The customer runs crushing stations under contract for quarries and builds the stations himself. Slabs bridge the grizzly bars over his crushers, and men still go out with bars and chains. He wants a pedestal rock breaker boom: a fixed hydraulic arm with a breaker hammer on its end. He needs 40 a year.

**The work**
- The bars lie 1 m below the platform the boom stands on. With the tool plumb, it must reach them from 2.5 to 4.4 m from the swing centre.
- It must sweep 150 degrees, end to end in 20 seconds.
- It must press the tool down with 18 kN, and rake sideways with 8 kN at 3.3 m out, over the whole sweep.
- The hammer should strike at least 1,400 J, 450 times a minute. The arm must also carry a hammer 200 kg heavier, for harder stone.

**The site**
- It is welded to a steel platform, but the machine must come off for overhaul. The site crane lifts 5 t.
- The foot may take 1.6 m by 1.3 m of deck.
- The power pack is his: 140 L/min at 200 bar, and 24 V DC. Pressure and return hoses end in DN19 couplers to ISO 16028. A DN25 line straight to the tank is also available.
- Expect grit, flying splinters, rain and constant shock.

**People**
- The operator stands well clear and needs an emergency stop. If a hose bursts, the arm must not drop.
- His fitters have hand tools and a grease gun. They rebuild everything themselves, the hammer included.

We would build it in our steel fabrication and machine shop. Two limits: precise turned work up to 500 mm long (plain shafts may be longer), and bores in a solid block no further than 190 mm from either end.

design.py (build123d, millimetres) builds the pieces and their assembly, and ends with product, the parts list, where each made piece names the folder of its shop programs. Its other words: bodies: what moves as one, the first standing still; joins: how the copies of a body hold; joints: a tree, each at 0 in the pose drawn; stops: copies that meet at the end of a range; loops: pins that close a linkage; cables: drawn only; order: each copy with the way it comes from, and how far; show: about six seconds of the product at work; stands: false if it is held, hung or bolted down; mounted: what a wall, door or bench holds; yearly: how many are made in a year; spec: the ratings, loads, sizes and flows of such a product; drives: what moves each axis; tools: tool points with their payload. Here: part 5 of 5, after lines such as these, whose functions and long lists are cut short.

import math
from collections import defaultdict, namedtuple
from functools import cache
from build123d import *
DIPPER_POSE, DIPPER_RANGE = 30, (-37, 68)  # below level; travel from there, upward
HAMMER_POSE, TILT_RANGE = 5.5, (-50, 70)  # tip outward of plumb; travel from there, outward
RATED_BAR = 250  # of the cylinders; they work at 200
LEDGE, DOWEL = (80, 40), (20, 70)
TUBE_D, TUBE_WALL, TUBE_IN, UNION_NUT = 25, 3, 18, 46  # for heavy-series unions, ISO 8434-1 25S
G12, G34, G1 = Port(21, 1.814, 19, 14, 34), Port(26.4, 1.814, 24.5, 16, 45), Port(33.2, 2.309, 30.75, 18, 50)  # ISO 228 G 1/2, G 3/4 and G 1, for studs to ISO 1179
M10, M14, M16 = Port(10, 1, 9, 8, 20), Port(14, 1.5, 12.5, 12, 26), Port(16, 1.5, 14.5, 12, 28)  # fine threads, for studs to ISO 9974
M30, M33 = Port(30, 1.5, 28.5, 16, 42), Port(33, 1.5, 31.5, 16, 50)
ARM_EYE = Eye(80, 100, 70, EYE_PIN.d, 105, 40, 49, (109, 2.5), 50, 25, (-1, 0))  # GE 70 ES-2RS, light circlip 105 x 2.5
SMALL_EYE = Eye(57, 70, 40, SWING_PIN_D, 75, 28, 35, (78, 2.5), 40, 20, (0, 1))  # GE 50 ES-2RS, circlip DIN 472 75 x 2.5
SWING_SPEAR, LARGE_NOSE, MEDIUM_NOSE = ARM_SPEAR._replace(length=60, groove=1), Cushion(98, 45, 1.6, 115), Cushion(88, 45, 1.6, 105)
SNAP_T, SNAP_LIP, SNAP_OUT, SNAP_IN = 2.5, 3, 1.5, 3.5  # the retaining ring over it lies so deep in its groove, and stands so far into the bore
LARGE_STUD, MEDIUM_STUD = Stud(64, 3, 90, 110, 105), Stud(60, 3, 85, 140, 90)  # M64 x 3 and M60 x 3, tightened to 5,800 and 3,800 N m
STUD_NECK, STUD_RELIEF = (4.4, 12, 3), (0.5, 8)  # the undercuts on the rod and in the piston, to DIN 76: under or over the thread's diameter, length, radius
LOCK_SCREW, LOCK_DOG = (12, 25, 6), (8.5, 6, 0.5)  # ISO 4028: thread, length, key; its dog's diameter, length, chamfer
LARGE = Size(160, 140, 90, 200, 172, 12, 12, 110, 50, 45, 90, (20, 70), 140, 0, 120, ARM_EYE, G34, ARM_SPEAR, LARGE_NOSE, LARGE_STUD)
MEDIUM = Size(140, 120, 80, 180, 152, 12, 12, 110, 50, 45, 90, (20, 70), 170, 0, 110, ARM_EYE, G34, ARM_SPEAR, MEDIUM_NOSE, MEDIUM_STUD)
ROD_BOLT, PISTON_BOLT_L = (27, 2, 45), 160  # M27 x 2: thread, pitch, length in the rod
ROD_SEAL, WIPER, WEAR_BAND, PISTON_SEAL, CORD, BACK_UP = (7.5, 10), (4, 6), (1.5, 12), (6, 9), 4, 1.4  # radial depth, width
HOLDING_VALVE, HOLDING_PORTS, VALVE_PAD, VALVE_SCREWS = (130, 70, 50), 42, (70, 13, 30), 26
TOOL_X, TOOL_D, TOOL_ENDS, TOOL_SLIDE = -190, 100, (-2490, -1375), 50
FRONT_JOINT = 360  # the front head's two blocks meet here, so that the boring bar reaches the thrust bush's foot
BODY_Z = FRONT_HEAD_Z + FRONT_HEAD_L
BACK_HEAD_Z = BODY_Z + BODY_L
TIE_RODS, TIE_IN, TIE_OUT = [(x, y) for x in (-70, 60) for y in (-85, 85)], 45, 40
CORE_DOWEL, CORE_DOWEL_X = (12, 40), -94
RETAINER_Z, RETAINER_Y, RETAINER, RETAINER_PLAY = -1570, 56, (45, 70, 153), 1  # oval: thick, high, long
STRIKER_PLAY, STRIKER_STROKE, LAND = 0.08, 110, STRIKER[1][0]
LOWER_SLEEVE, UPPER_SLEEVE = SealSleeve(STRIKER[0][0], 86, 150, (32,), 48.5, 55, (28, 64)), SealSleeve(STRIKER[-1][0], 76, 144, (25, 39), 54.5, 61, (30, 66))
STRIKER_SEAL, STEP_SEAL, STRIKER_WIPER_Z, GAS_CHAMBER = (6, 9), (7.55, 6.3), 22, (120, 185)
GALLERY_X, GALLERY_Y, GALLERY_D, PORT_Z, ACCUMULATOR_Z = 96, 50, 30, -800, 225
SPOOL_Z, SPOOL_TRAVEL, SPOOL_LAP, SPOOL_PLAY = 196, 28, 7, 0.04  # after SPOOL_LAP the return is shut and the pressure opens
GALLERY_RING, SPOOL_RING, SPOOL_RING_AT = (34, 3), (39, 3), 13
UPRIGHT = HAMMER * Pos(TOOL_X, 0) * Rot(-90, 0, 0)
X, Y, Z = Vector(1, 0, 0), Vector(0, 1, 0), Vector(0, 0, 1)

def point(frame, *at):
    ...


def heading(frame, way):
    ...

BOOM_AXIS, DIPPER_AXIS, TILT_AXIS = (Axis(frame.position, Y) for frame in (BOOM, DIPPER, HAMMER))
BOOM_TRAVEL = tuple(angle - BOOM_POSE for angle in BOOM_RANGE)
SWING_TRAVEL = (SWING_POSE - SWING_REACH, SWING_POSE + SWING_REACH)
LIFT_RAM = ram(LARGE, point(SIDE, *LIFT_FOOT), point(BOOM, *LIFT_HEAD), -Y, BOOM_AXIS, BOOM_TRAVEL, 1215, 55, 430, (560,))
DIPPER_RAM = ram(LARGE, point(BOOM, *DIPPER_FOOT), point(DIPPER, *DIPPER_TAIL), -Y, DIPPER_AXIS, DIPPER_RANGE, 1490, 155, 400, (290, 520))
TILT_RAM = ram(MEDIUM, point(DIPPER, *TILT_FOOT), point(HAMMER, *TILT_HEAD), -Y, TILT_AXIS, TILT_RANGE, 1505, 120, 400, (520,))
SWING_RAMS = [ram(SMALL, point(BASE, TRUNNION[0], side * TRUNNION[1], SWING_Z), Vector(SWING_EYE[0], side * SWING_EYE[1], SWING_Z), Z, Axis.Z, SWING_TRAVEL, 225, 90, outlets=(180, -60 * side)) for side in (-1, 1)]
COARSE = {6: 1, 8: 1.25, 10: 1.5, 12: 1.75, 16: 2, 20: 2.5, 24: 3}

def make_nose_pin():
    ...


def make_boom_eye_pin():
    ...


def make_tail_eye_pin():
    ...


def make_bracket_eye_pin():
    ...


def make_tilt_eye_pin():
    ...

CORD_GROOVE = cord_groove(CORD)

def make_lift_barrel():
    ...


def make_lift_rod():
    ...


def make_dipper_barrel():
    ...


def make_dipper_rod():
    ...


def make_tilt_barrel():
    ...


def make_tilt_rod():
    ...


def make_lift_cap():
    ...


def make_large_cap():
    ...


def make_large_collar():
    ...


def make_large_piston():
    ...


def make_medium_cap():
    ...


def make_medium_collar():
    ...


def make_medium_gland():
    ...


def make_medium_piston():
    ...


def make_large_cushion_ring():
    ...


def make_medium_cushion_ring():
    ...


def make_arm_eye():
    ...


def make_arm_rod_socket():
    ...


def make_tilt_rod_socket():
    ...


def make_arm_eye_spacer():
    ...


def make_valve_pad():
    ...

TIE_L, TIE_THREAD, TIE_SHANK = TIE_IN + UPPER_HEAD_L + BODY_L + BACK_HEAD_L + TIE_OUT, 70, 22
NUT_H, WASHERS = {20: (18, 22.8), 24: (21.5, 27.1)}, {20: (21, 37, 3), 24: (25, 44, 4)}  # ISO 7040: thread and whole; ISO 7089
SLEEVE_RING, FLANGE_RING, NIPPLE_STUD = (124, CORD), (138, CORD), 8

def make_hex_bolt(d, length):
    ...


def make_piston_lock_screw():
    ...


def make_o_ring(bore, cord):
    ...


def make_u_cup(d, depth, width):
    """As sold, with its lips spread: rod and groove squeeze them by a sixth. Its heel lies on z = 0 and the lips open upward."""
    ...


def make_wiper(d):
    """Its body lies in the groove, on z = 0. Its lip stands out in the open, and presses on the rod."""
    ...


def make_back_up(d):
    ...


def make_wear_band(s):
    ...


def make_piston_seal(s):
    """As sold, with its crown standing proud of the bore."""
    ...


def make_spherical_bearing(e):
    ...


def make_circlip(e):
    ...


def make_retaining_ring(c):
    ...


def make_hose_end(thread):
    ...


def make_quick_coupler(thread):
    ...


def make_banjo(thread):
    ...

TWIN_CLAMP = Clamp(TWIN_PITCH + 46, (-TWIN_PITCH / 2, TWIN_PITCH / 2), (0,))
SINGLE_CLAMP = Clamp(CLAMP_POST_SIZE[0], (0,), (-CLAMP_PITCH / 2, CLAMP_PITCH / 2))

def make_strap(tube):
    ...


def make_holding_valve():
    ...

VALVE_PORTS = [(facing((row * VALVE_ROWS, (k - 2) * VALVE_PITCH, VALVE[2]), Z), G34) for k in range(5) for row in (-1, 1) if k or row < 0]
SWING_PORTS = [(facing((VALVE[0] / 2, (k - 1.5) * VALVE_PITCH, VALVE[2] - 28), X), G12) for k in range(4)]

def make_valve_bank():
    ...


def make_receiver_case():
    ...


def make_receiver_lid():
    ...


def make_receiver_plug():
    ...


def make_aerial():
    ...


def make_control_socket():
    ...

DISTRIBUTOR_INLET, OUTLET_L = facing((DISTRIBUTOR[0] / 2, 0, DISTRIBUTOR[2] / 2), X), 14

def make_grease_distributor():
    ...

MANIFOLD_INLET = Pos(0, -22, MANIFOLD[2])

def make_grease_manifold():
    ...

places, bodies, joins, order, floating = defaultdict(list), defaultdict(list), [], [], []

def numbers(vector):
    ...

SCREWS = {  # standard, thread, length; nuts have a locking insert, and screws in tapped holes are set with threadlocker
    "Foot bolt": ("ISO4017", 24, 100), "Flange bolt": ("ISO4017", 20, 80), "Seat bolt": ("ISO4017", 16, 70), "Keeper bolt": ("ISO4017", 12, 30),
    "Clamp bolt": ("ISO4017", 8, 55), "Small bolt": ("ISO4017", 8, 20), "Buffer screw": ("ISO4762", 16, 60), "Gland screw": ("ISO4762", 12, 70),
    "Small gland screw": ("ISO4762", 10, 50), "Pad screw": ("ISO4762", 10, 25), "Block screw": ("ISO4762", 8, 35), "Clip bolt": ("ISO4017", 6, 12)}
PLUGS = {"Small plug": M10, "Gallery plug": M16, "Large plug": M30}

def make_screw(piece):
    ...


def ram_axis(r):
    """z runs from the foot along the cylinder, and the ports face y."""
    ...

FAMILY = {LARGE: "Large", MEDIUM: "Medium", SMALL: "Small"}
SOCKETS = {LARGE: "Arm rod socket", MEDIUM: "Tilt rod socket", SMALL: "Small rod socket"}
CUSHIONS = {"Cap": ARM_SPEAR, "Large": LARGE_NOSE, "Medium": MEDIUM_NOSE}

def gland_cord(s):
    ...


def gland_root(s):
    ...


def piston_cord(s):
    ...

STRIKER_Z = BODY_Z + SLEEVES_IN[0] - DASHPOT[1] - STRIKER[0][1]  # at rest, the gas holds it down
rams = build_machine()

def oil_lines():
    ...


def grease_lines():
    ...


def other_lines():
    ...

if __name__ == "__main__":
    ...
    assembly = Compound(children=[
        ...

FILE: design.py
        *[at * make_back_up(gland_root(LARGE)) for at in places["Large gland back-up"]],  # Large gland back-up
        *[at * make_o_ring(*gland_cord(LARGE)) for at in places["Large gland O-ring"]],  # Large gland O-ring
        *[at * make_large_cushion_ring() for at in places["Large cushion ring"]],  # Large cushion ring
        *[at * make_retaining_ring(LARGE_NOSE) for at in places["Large retaining ring"]],  # Large retaining ring
        *[at * make_large_piston() for at in places["Large piston"]],  # Large piston
        *[at * make_wear_band(LARGE) for at in places["Large wear band"]],  # Large wear band
        *[at * make_piston_seal(LARGE) for at in places["Large piston seal"]],  # Large piston seal
        *[at * make_back_up(LARGE.rod) for at in places["Large piston back-up"]],  # Large piston back-up
        *[at * make_o_ring(*piston_cord(LARGE)) for at in places["Large piston O-ring"]],  # Large piston O-ring
        *[at * make_lift_rod() for at in places["Lift rod"]],  # Lift rod
        *[at * make_arm_rod_socket() for at in places["Arm rod socket"]],  # Arm rod socket
        *[at * make_arm_eye() for at in places["Arm eye"]],  # Arm eye
        *[at * make_spherical_bearing(ARM_EYE) for at in places["Arm eye bearing"]],  # Arm eye bearing
        *[at * make_circlip(ARM_EYE) for at in places["Arm eye circlip"]],  # Arm eye circlip
        *[at * make_arm_eye_spacer() for at in places["Arm eye spacer"]],  # Arm eye spacer
        *[at * make_hex_bolt(ROD_BOLT[0], PISTON_BOLT_L) for at in places["Piston bolt"]],  # Piston bolt
        *[at * make_piston_lock_screw() for at in places["Piston lock screw"]],  # Piston lock screw
        *[at * make_lift_barrel() for at in places["Lift barrel"]],  # Lift barrel
        *[at * make_lift_cap() for at in places["Lift cap"]],  # Lift cap
        *[at * make_large_cap() for at in places["Large cap"]],  # Large cap
        *[at * make_large_collar() for at in places["Large collar"]],  # Large collar
        *[at * make_valve_pad() for at in places["Valve pad"]],  # Valve pad
        *[at * make_screw("Gland screw") for at in places["Gland screw"]],  # Gland screw
        *[at * make_banjo(G34) for at in places["Large banjo"]],  # Large banjo
        *[at * make_holding_valve() for at in places["Holding valve"]],  # Holding valve
        *[at * make_screw("Block screw") for at in places["Block screw"]],  # Block screw
        *[at * make_strap(LARGE.tube) for at in places["Large strap"]],  # Large strap
        *[at * make_bracket_eye_pin() for at in places["Bracket eye pin"]],  # Bracket eye pin
        *[at * make_boom_eye_pin() for at in places["Boom eye pin"]],  # Boom eye pin
        *[at * make_dipper_rod() for at in places["Dipper rod"]],  # Dipper rod
        *[at * make_dipper_barrel() for at in places["Dipper barrel"]],  # Dipper barrel
        *[at * make_tail_eye_pin() for at in places["Tail eye pin"]],  # Tail eye pin
        *[at * make_nose_pin() for at in places["Nose pin"]],  # Nose pin
        *[at * make_medium_gland() for at in places["Medium gland"]],  # Medium gland
        *[at * make_u_cup(MEDIUM.rod, *ROD_SEAL) for at in places["Medium rod seal"]],  # Medium rod seal
        *[at * make_wiper(MEDIUM.rod) for at in places["Medium wiper"]],  # Medium wiper
        *[at * make_back_up(gland_root(MEDIUM)) for at in places["Medium gland back-up"]],  # Medium gland back-up
        *[at * make_o_ring(*gland_cord(MEDIUM)) for at in places["Medium gland O-ring"]],  # Medium gland O-ring
        *[at * make_medium_cushion_ring() for at in places["Medium cushion ring"]],  # Medium cushion ring
        *[at * make_retaining_ring(MEDIUM_NOSE) for at in places["Medium retaining ring"]],  # Medium retaining ring
        *[at * make_medium_piston() for at in places["Medium piston"]],  # Medium piston
        *[at * make_wear_band(MEDIUM) for at in places["Medium wear band"]],  # Medium wear band
        *[at * make_piston_seal(MEDIUM) for at in places["Medium piston seal"]],  # Medium piston seal
        *[at * make_back_up(MEDIUM.rod) for at in places["Medium piston back-up"]],  # Medium piston back-up
        *[at * make_o_ring(*piston_cord(MEDIUM)) for at in places["Medium piston O-ring"]],  # Medium piston O-ring
        *[at * make_tilt_rod() for at in places["Tilt rod"]],  # Tilt rod
        *[at * make_tilt_rod_socket() for at in places["Tilt rod socket"]],  # Tilt rod socket
        *[at * make_tilt_barrel() for at in places["Tilt barrel"]],  # Tilt barrel
        *[at * make_medium_cap() for at in places["Medium cap"]],  # Medium cap
        *[at * make_medium_collar() for at in places["Medium collar"]],  # Medium collar
        *[at * make_strap(MEDIUM.tube) for at in places["Medium strap"]],  # Medium strap
        *[at * make_tilt_eye_pin() for at in places["Tilt eye pin"]],  # Tilt eye pin
        *[at * make_valve_bank() for at in places["Valve bank"]],  # Valve bank
        *[at * make_hose_end(G12) for at in places["Hose end"]],  # Hose end
        *[at * make_quick_coupler(G34) for at in places["Quick coupler"]],  # Quick coupler
        *[at * make_quick_coupler(G1) for at in places["Return coupler"]],  # Return coupler
        *[at * make_control_socket() for at in places["Control socket"]],  # Control socket
        *[at * make_receiver_case() for at in places["Receiver case"]],  # Receiver case
        *[at * make_grease_distributor() for at in places["Grease distributor"]],  # Grease distributor
        *[at * make_receiver_lid() for at in places["Receiver lid"]],  # Receiver lid
        *[at * make_receiver_plug() for at in places["Receiver plug"]],  # Receiver plug
        *[at * make_aerial() for at in places["Aerial"]],  # Aerial
        *[at * make_grease_manifold() for at in places["Grease manifold"]],  # Grease manifold
    ])

RED, BLACK, DARK, BRIGHT = "#ee2b20 paint", "#1b1c1e paint", "#3a3532 paint", "steel"
S355, C45, ALLOY, CASE, IRON = "structural steel S355", "steel C45", "alloy steel 42CrMo4", "case-hardening steel 16MnCr5", "ductile iron"
MADE = [  # material, finish, pieces; all others are red S355
    (S355, DARK, ["Stool top", "Stool side", "Stool end", "Stool gusset"]),
    (S355, BLACK, [*(f"{family} {piece}" for family in FAMILY.values() for piece in ("cap", "collar")), *(f"{kind} barrel" for kind in ("Lift", "Dipper", "Tilt", "Swing")),
                   "Lift cap", "Arm eye", "Small eye", *SOCKETS.values(), "Port boss", "Valve pad", "Trunnion block", "Buffer stub", "Buffer plate"]),
    (S355, "zinc steel", ["Keeper", "Seat shim", "Buffer sleeve", "Pad sleeve", "Arm eye spacer", "Small eye spacer"]),
    (S355, "black steel", ["Hammer tube", "Tilt tube", "Dipper line"]),
    (C45, "chrome", [f"{kind} rod" for kind in ("Lift", "Dipper", "Tilt", "Swing")]),
    (IRON, BLACK, [f"{family} gland" for family in FAMILY.values()]),
    (IRON, BRIGHT, [f"{family} piston" for family in FAMILY.values()]),
    (ALLOY, RED, ["Kingpin", "Boom pin", "Nose pin", "Boom eye pin", "Tail eye pin", "Bracket eye pin", "Tilt eye pin"]),
    (ALLOY, BRIGHT, ["Swing pin", "Tool bush", "Thrust bush", "Tool retainer", "Tie rod", "Lower sleeve", "Upper sleeve", "Spool cap"]),
    (ALLOY, BLACK, ["Front head", "Upper front head", "Hammer body", "Back head", "Tool"]),
    (CASE, BRIGHT, ["Hammer piston", "Valve spool"]),
    ("phosphor bronze", "bronze", ["Pivot bush", "Kingpost bush", "Trunnion bush", "Thrust washer", *(f"{kind} cushion ring" for kind in CUSHIONS)]),
    ("PA6", "#e6c79c plastic", ["Wear pad", "Lower wear pad", "Rear wear pad"]),
    ("TPU", "#e6c79c plastic", ["Swing buffer"]),
    ("TPU", "#d9a520 plastic", ["Bottom isolator", "Top isolator"])]


def bought(name, material, grams, finish="zinc steel", **more):
    return {"bought": name, "material": material, "finish": finish, "grams": grams, **more}


def thread(male, d, pitch, at, length):
    return {"male": male, "d": d, "pitch": pitch, "from": numbers(at.position), "to": numbers(point(at, 0, 0, -length))}


def stud(size):
    return [thread(True, size.d, size.pitch, Pos(), size.stud)]


def tapped_port(size, at):
    return thread(False, size.d, size.pitch, at, size.stud + 3)


def seal(name, grams):
    return bought(name, "TPU", grams, "blue plastic")


def wiper(d):
    return seal(f"wiper ring {d} x {d + 2 * WIPER[0]} x {WIPER[1]}, polyurethane, with projecting lip", d // 12)


def back_up(d):
    return bought(f"split back-up ring {d:g} x {d + 2 * CORD_GROOVE[0]:g} x {BACK_UP}, PTFE", "PTFE", round(d / 33), "white plastic", flexible=True)


RECEIVER_NAME = "radio remote receiver 24 V 10 W, IP65, with proportional valve drivers and stop relay"
BOUGHT = {
    **{piece: {"bought": f"{standard} M{d}x{length}" + " 10.9" * (d >= 20) + " 12.9" * (piece == "Gland screw"),
               "finish": "blackened steel" if d > 12 or standard == "ISO4762" else "zinc steel"} for piece, (standard, d, length) in SCREWS.items()},
    **{piece: entry for kind, d, grams in (("Foot", 24, 125), ("Tie rod", 24, 125), ("Flange", 20, 70)) for piece, entry in {
        f"{kind} nut": bought(f"full-height lock nut ISO 7040 M{d}, class 10, nylon insert", "steel", grams, "blackened steel", threads=[thread(False, d, COARSE[d], Pos(0, 0, NUT_H[d][0]), NUT_H[d][0])]),
        f"{kind} washer": {"bought": f"ISO7089 M{d}", "finish": "blackened steel"}}.items()},
    **{piece: {"bought": "ISO2338 {}x{}".format(*size)} for piece, size in (("Seat dowel", DOWEL), ("Core dowel", CORE_DOWEL))},
    **{piece: bought(f"screw plug DIN 908 M{size.d}x{size.pitch} with a captive seal under its collar, 400 bar", "steel", size.d ** 2 // 10, threads=stud(size)) for piece, size in PLUGS.items()},
    "Piston bolt": bought(f"hexagon bolt ISO 8676 M27x2x{PISTON_BOLT_L}, 10.9", "steel", 830, "blackened steel", threads=[thread(True, *ROD_BOLT[:2], Pos(), PISTON_BOLT_L)]),
    "Piston lock screw": bought("hexagon socket set screw with dog point ISO 4028 M{}x{}, 45H".format(*LOCK_SCREW), "steel", 17, "blackened steel",
                                threads=[thread(True, LOCK_SCREW[0], COARSE[LOCK_SCREW[0]], Pos(), LOCK_SCREW[1] - LOCK_DOG[1])]),
    **{f"{kind} retaining ring": bought(f"internal spiral circlip without lugs, {c.seat} x {SNAP_T}", "spring steel", round(0.3 * c.seat), "blackened steel", flexible=True) for kind, c in CUSHIONS.items()},
    **{piece: entry for s, family in FAMILY.items() for piece, entry in {
        f"{family} rod seal": seal(f"hydraulic rod seal {s.rod} x {s.rod + 2 * ROD_SEAL[0]:g} x {ROD_SEAL[1]}, polyurethane u-cup, 400 bar", s.rod // 4),
        f"{family} wiper": wiper(s.rod),
        f"{family} gland back-up": back_up(gland_root(s)),
        f"{family} piston back-up": back_up(s.rod),
        f"{family} piston seal": seal(f"double-acting piston seal {s.bore} x {s.bore - 2 * PISTON_SEAL[0]} x {PISTON_SEAL[1]}, polyurethane, 400 bar", s.bore // 5),
        f"{family} wear band": bought(f"split wear band {s.bore} x {WEAR_BAND[0]} x {WEAR_BAND[1]}, bronze-filled PTFE", "PTFE", s.bore // 4, "brown plastic", flexible=True),
        f"{family} piston O-ring": {"bought": "ORING {}x{}".format(*piston_cord(s))},
        f"{family} gland O-ring": {"bought": "ORING {}x{}".format(*gland_cord(s))}}.items()},
    **{piece: entry for kind, e, grams in (("Arm", ARM_EYE, 1550), ("Small", SMALL_EYE, 560)) for piece, entry in {
        f"{kind} eye bearing": bought(f"spherical plain bearing GE {e.pin} ES-2RS", "bearing steel 100Cr6", grams, "blackened steel"),
        f"{kind} eye circlip": bought(f"internal circlip {e.seat} x {e.clip[1]}", "spring steel", grams // 28, "blackened steel", flexible=True)}.items()},
    **{f"{kind} clamp half": bought(f"tube clamp half DIN 3015, {len(clamp.tubes)} x {TUBE_D}", "PP", 25 * len(clamp.tubes), "#b9b5ae plastic") for kind, clamp in (("Twin", TWIN_CLAMP), ("Single", SINGLE_CLAMP))},
    **{f"{kind} clamp cover": bought(f"cover plate DIN 3015, {len(clamp.tubes)} x {TUBE_D}", "steel", 20 + 25 * len(clamp.tubes)) for kind, clamp in (("Twin", TWIN_CLAMP), ("Single", SINGLE_CLAMP))},
    **{f"{FAMILY[s]} strap": bought(f"worm-drive band clip {s.tube + 20}, 12 wide", "stainless steel 304", 50, "stainless steel", flexible=True) for s in (LARGE, MEDIUM)},
    "Line clip": bought("rubber-lined P-clip DIN 3016, 8 mm, 12 wide", "steel", 6),
    "Dust seal": seal("pin dust seal 80 x 88 x 4, polyurethane", 5),
    "Trunnion seal": seal("pin dust seal 60 x 68 x 4, polyurethane", 4),
    "Pin shim": bought("hardened pin shim 81 x 130 x 1", "spring steel", 64, "blackened steel"),
    "Swing shim": bought("pack of five shim rings DIN 988 50 x 62 x 1", "spring steel", 40, "blackened steel"),
    "Piston wiper": wiper(LOWER_SLEEVE.stem),
    "Lower piston seal": seal("hammer seal 100 x 112 x 9, polyurethane u-cup", 18),
    "Upper piston seal": seal("hammer seal 95 x 107 x 9, polyurethane u-cup", 17),
    **{f"{kind} step seal": bought(f"step seal {s.stem} x {s.stem + 2 * STEP_SEAL[0]:g} x {STEP_SEAL[1]}, bronze-filled PTFE in an NBR ring, 600 bar, 15 m/s", "rubber NBR", 22, "brown plastic")
       for kind, s in (("Lower", LOWER_SLEEVE), ("Upper", UPPER_SLEEVE))},
    "Flange O-ring": {"bought": "ORING {}x{}".format(*FLANGE_RING)},
    "Sleeve O-ring": {"bought": "ORING {}x{}".format(*SLEEVE_RING)},
    "Gallery O-ring": {"bought": "ORING {}x{}".format(*GALLERY_RING)},
    "Spool O-ring": {"bought": "ORING {}x{}".format(*SPOOL_RING)},
    "Grease nipple": bought("cone-head grease nipple H1, M14x1.5", "steel", 18, threads=stud(M14._replace(stud=NIPPLE_STUD))),
    "Grease connector": bought("straight grease line connector 8 mm, M14x1.5, 350 bar", "steel", 35, threads=stud(M14._replace(stud=NIPPLE_STUD))),
    "Air valve": bought("air check valve M14x1.5 with sintered filter and captive seal", "steel", 55, threads=stud(M14)),
    "Gas valve": bought("nitrogen charging valve M14x1.5 with cap and captive seal", "steel", 70, threads=stud(M14)),
    "Accumulator": bought("flat diaphragm accumulator for hammers 0.5 L, 210 bar, charged to 60, M33x1.5 with captive seal", "steel", 2800, BLACK, threads=stud(M33)),
    "Stop pin": bought("slotted spring pin ISO 8752 16 x 200", "spring steel", 185, "blackened steel"),
    "Blanking plug": bought("blanking plug with hexagon head for a 40 mm hole", "rubber NBR", 55, "black rubber"),
    "Hose end": bought("crimped hose end DN16 with G 1/2 adapter and captive seal", "steel", 330, threads=stud(G12)),
    "Large hose end": bought("crimped hose end DN19 with G 3/4 adapter and captive seal", "steel", 480, threads=stud(G34)),
    "Banjo": bought("banjo fitting DN16, G 1/2, 315 bar, with hollow bolt and captive seals", "steel", 360, threads=stud(G12)),
    "Large banjo": bought("banjo fitting DN19, G 3/4, 315 bar, with hollow bolt and captive seals", "steel", 620, threads=stud(G34)),
    "Quick coupler": bought("quick coupler ISO 16028 DN19, G 3/4 with captive seal", "steel", 720, threads=stud(G34)),
    "Return coupler": bought("quick coupler ISO 16028 DN25, G 1 with captive seal", "steel", 1100, threads=stud(G1)),
    "Tube end": bought("heavy-series cutting-ring union ISO 8434-1 25S, 400 bar, with crimped hose end", "steel", 950),
    "Tube elbow": bought("heavy-series cutting-ring union ISO 8434-1 25S, 400 bar, with 90 degree hose end", "steel", 720),
    "Holding valve": bought("double over-centre valve G 3/4, 150 L/min, 350 bar", "steel", 3700, BLACK, threads=[tapped_port(G34, Pos(side * HOLDING_PORTS, 0, HOLDING_VALVE[2])) for side in (-1, 1)]),
    "Valve bank": bought("proportional valve bank, 5 spools, 150 L/min, 250 bar, with main and port reliefs, solenoids 24 V 1.2 A", "cast iron", 42000, BLACK, threads=[tapped_port(size, at) for at, size in VALVE_PORTS + SWING_PORTS]),
    "Receiver case": bought(RECEIVER_NAME, "PA6-GF30", 1600, "black plastic"),
    "Receiver lid": bought(RECEIVER_NAME, "PA6-GF30", 400, "#ff5a14 plastic"),
    "Receiver plug": bought(RECEIVER_NAME, "aluminium A380", 350, "#8c8580 paint"),
    "Aerial": bought("433 MHz aerial with magnet foot", "steel", 180, "black plastic"),
    "Control socket": bought("industrial socket, 6 poles, 24 V 16 A, keyed, in a surface housing", "aluminium A380", 320, "#8c8580 paint"),
    "Grease distributor": bought("progressive grease divider, 4 outlets, for a hand gun", "steel", 5500, RED, threads=[tapped_port(M14, DISTRIBUTOR_INLET)]),
    "Grease manifold": bought("progressive grease divider, 5 outlets, for a hand gun", "steel", 900, BLACK, threads=[tapped_port(M14, MANIFOLD_INLET)])}


THREADS = {"Tie rod": [thread(True, 24, COARSE[24], Pos(0, 0, z), TIE_THREAD) for z in (TIE_THREAD, TIE_L)],
           "Front head": [thread(False, 24, COARSE[24], Pos(x, y, FRONT_JOINT), TIE_IN + 6) for x, y in TIE_RODS],
           **{f"{kind} rod": [thread(True, s.d, s.pitch, Pos(0, 0, -STUD_NECK[1]), s.length - STUD_NECK[1])] for kind, s in (("Lift", LARGE_STUD), ("Dipper", LARGE_STUD), ("Tilt", MEDIUM_STUD))},
           **{f"{family} piston": [thread(False, s.d, s.pitch, Pos(0, 0, s.shoulder), s.length)] for family, s in (("Large", LARGE_STUD), ("Medium", MEDIUM_STUD))}}


def made(piece):
    material, finish = next(((material, finish) for material, finish, pieces in MADE if piece in pieces), (S355, RED))
    return {"folder": piece.lower().replace(" ", "_"), "material": material, "finish": finish, **({"threads": THREADS[piece]} if piece in THREADS else {})}


def hinge(name, on, moves, at, axis, travel):
    return {"name": name, "type": "hinge", "on": on, "moves": moves, "at": numbers(at), "axis": numbers(axis), "range": list(travel)}


def slide(name, on, at, travel, **more):
    return {"name": name, "type": "slide", "on": on, "moves": name, "at": numbers(at.position), "axis": numbers(heading(at, Z)), "range": list(travel), **more}


CYLINDERS = [("near swing", SWING_RAMS[0], "base", "swing bracket"), ("far swing", SWING_RAMS[1], "base", "swing bracket"),
             ("lift", LIFT_RAM, "swing bracket", "boom"), ("dipper", DIPPER_RAM, "boom", "dipper"), ("tilt", TILT_RAM, "dipper", "hammer")]
AXES = [("swing", "base", "swing bracket", Axis.Z, SWING_TRAVEL), ("boom", "swing bracket", "boom", BOOM_AXIS, BOOM_TRAVEL),
        ("dipper", "boom", "dipper", DIPPER_AXIS, DIPPER_RANGE), ("tilt", "dipper", "hammer", TILT_AXIS, TILT_RANGE)]
# Joint, cylinder, N m that the working pressure lifts at the worst lever and pushes at the best, degrees a second
# Two cylinders on one kingpost lose their lever toward the ends: the swing rakes with 8 kN at 3.3 m as far as 66 degrees each way, and only positions beyond
DRIVES = [("swing", "near swing", 7800, 59000, 10), ("boom", "lift", 100000, 155000, 10), ("dipper", "dipper", 55000, 200000, 12), ("tilt", "tilt", 25000, 130000, 20)]
TOOL_POINT = numbers(point(UPRIGHT, 0, 0, TOOL_ENDS[0]))
IMPACT = TOOL_ENDS[1] + TOOL_SLIDE - STRIKER_Z  # the piston's place when it meets the tool
BLOW = [{"move": {"piston": STRIKER_STROKE, "spool": SPOOL_TRAVEL, "tool": TOOL_SLIDE}, "seconds": 0.2}, {"move": {"piston": IMPACT}, "seconds": 0.1},
        {"move": {"piston": 0, "spool": 0, "tool": TOOL_SLIDE - IMPACT}, "seconds": 0.1}]

product = {
    "name": "Pedestal rock breaker boom",
    "yearly": 40,
    "pieces": {piece: BOUGHT.get(piece) or made(piece) for piece in places},
    "bodies": dict(bodies),
    "joins": joins,
    "joints": [
        *(hinge(name, on, moves, axis.position, axis.direction, travel) for name, on, moves, axis, travel in AXES),
        *(hinge(name + " barrel", on, name + " barrel", r.frame.position, heading(r.frame, Z), r.leans) for name, r, on, _ in CYLINDERS),
        *(slide(name + " rod", name + " barrel", ram_axis(r), (round(length - r.length + spare, 1) for length, spare in zip(r.lengths, (-1, 1)))) for name, r, _, _ in CYLINDERS),
        *(slide(*ring, holds_by="load") for ring in floating),
        slide("tool", "hammer", UPRIGHT * Pos(0, 0, RETAINER_Z), (0, TOOL_SLIDE), holds_by="load", after={"piston": STRIKER_STROKE}),
        slide("piston", "hammer", UPRIGHT * Pos(0, 0, BODY_Z), (0, STRIKER_STROKE), holds_by="load"),
        slide("spool", "hammer", UPRIGHT * Pos(GALLERY_X, 0, BACK_HEAD_Z), (0, SPOOL_TRAVEL), holds_by="load")],
    "loops": [{"between": [name + " rod", to], "at": numbers(point(r.frame, r.length, 0, 0)), "axis": numbers(heading(r.frame, Z))} for name, r, _, to in CYLINDERS],
    "stops": [
        *({"joint": "swing", "at": at, "between": pair} for at, pair in zip(SWING_TRAVEL, (["Swing buffer-2", "Bracket side-1"], ["Swing buffer-1", "Bracket side-2"]))),
        *({"joint": "tool", "at": at, "between": ["Tool-1", stop]} for at, stop in ((0, "Tool retainer-1"), (TOOL_SLIDE, "Thrust bush-1"))),
        *({"joint": "piston", "at": at, "between": ["Hammer piston-1", sleeve]} for at, sleeve in ((0, "Lower sleeve-1"), (STRIKER_STROKE, "Upper sleeve-1"))),
        *({"joint": "spool", "at": at, "between": ["Valve spool-1", stop]} for at, stop in ((0, "Hammer body-1"), (SPOOL_TRAVEL, "Back head-1")))],
    # The swing's figures are those of both cylinders, each one's cap end joined to the other's rod end in the valve bank; only the near one is named
    # The brake of boom, dipper and tilt is the over-centre valve on the cylinder
    "drives": [{"joint": joint, "by": rams[name], "rated": rated, "peak": peak, "speed": speed, "brake": joint != "swing"} for joint, name, rated, peak, speed in DRIVES],
    # The payload is the hammer. The one drawn weighs 740 kg without its bracket, and the boom is rated for one that is 200 kg heavier
    "tools": [{"on": "Tool-1", "at": TOOL_POINT, "payload_kg": 200}],
    # Oil: 200 bar, 140 L/min from the 55 kW power pack, which stands apart; pressure and return end at the two quick couplers.
    # The hammer's spool passes 110 L/min; its return passes no valve, and ends at the third, larger coupler.
    # Grease: a hand gun at the wall's divider feeds the four trunnions; at the top plate's, both kingpins, both swing rods' eyes and the dipper rod's. All other points have nipples.
    # 24 V DC from a 10 A fuse in the pack's cabinet ends at the control socket, and a cable takes it to the valve bank's terminal box.
    # From there one cable feeds the receiver (0.4 A) and brings back its ten driver outputs to the solenoids (1.2 A each, five at a time).
    # The aerial's lead goes to the receiver. The stop buttons, on the radio and on the cabinet, drop the 24 V and the pump's contactor:
    # the spools centre and the over-centre valves hold the arm. There are no encoders or other sensors.
    "cables": oil_lines() + grease_lines() + other_lines(),
    "order": order,
    "show": [
        {"move": {"boom": 4, "dipper": 30, "tilt": -25}, "seconds": 1},
        {"move": {"swing": 100, "boom": -15, "dipper": 45, "tilt": -35}, "seconds": 1.5},
        {"move": {"boom": -28, "dipper": 50, "tilt": -27, "tool": 25}, "seconds": 1},
        *BLOW * 3,
        {"move": {"boom": -10, "dipper": 30, "tilt": 10, "tool": 0}, "seconds": 0.8},
        {"move": {"swing": 0, "boom": 0, "dipper": 0, "tilt": 0}, "seconds": 1.5}],
    "stands": False,
    # The stool's walls are welded to the site's steel platform, which isn't drawn
    "mounted": [f"{piece}-{k}" for piece in ("Stool side", "Stool end") for k in (1, 2)],
    "spec": {"grams": 4_090_000, "volts": 24, "loads": [
        *({"in": barrel_copy, "bar": RATED_BAR} for barrel_copy, _ in rams.values()),
        {"on": "Tool-1", "newtons": 18000, "way": numbers(heading(UPRIGHT, Z)), "at": TOOL_POINT},  # the feed, as the hammer is pressed on the rock
        {"on": "Tool-1", "newtons": 8000, "way": [0, 1, 0], "at": TOOL_POINT}]}}  # raking
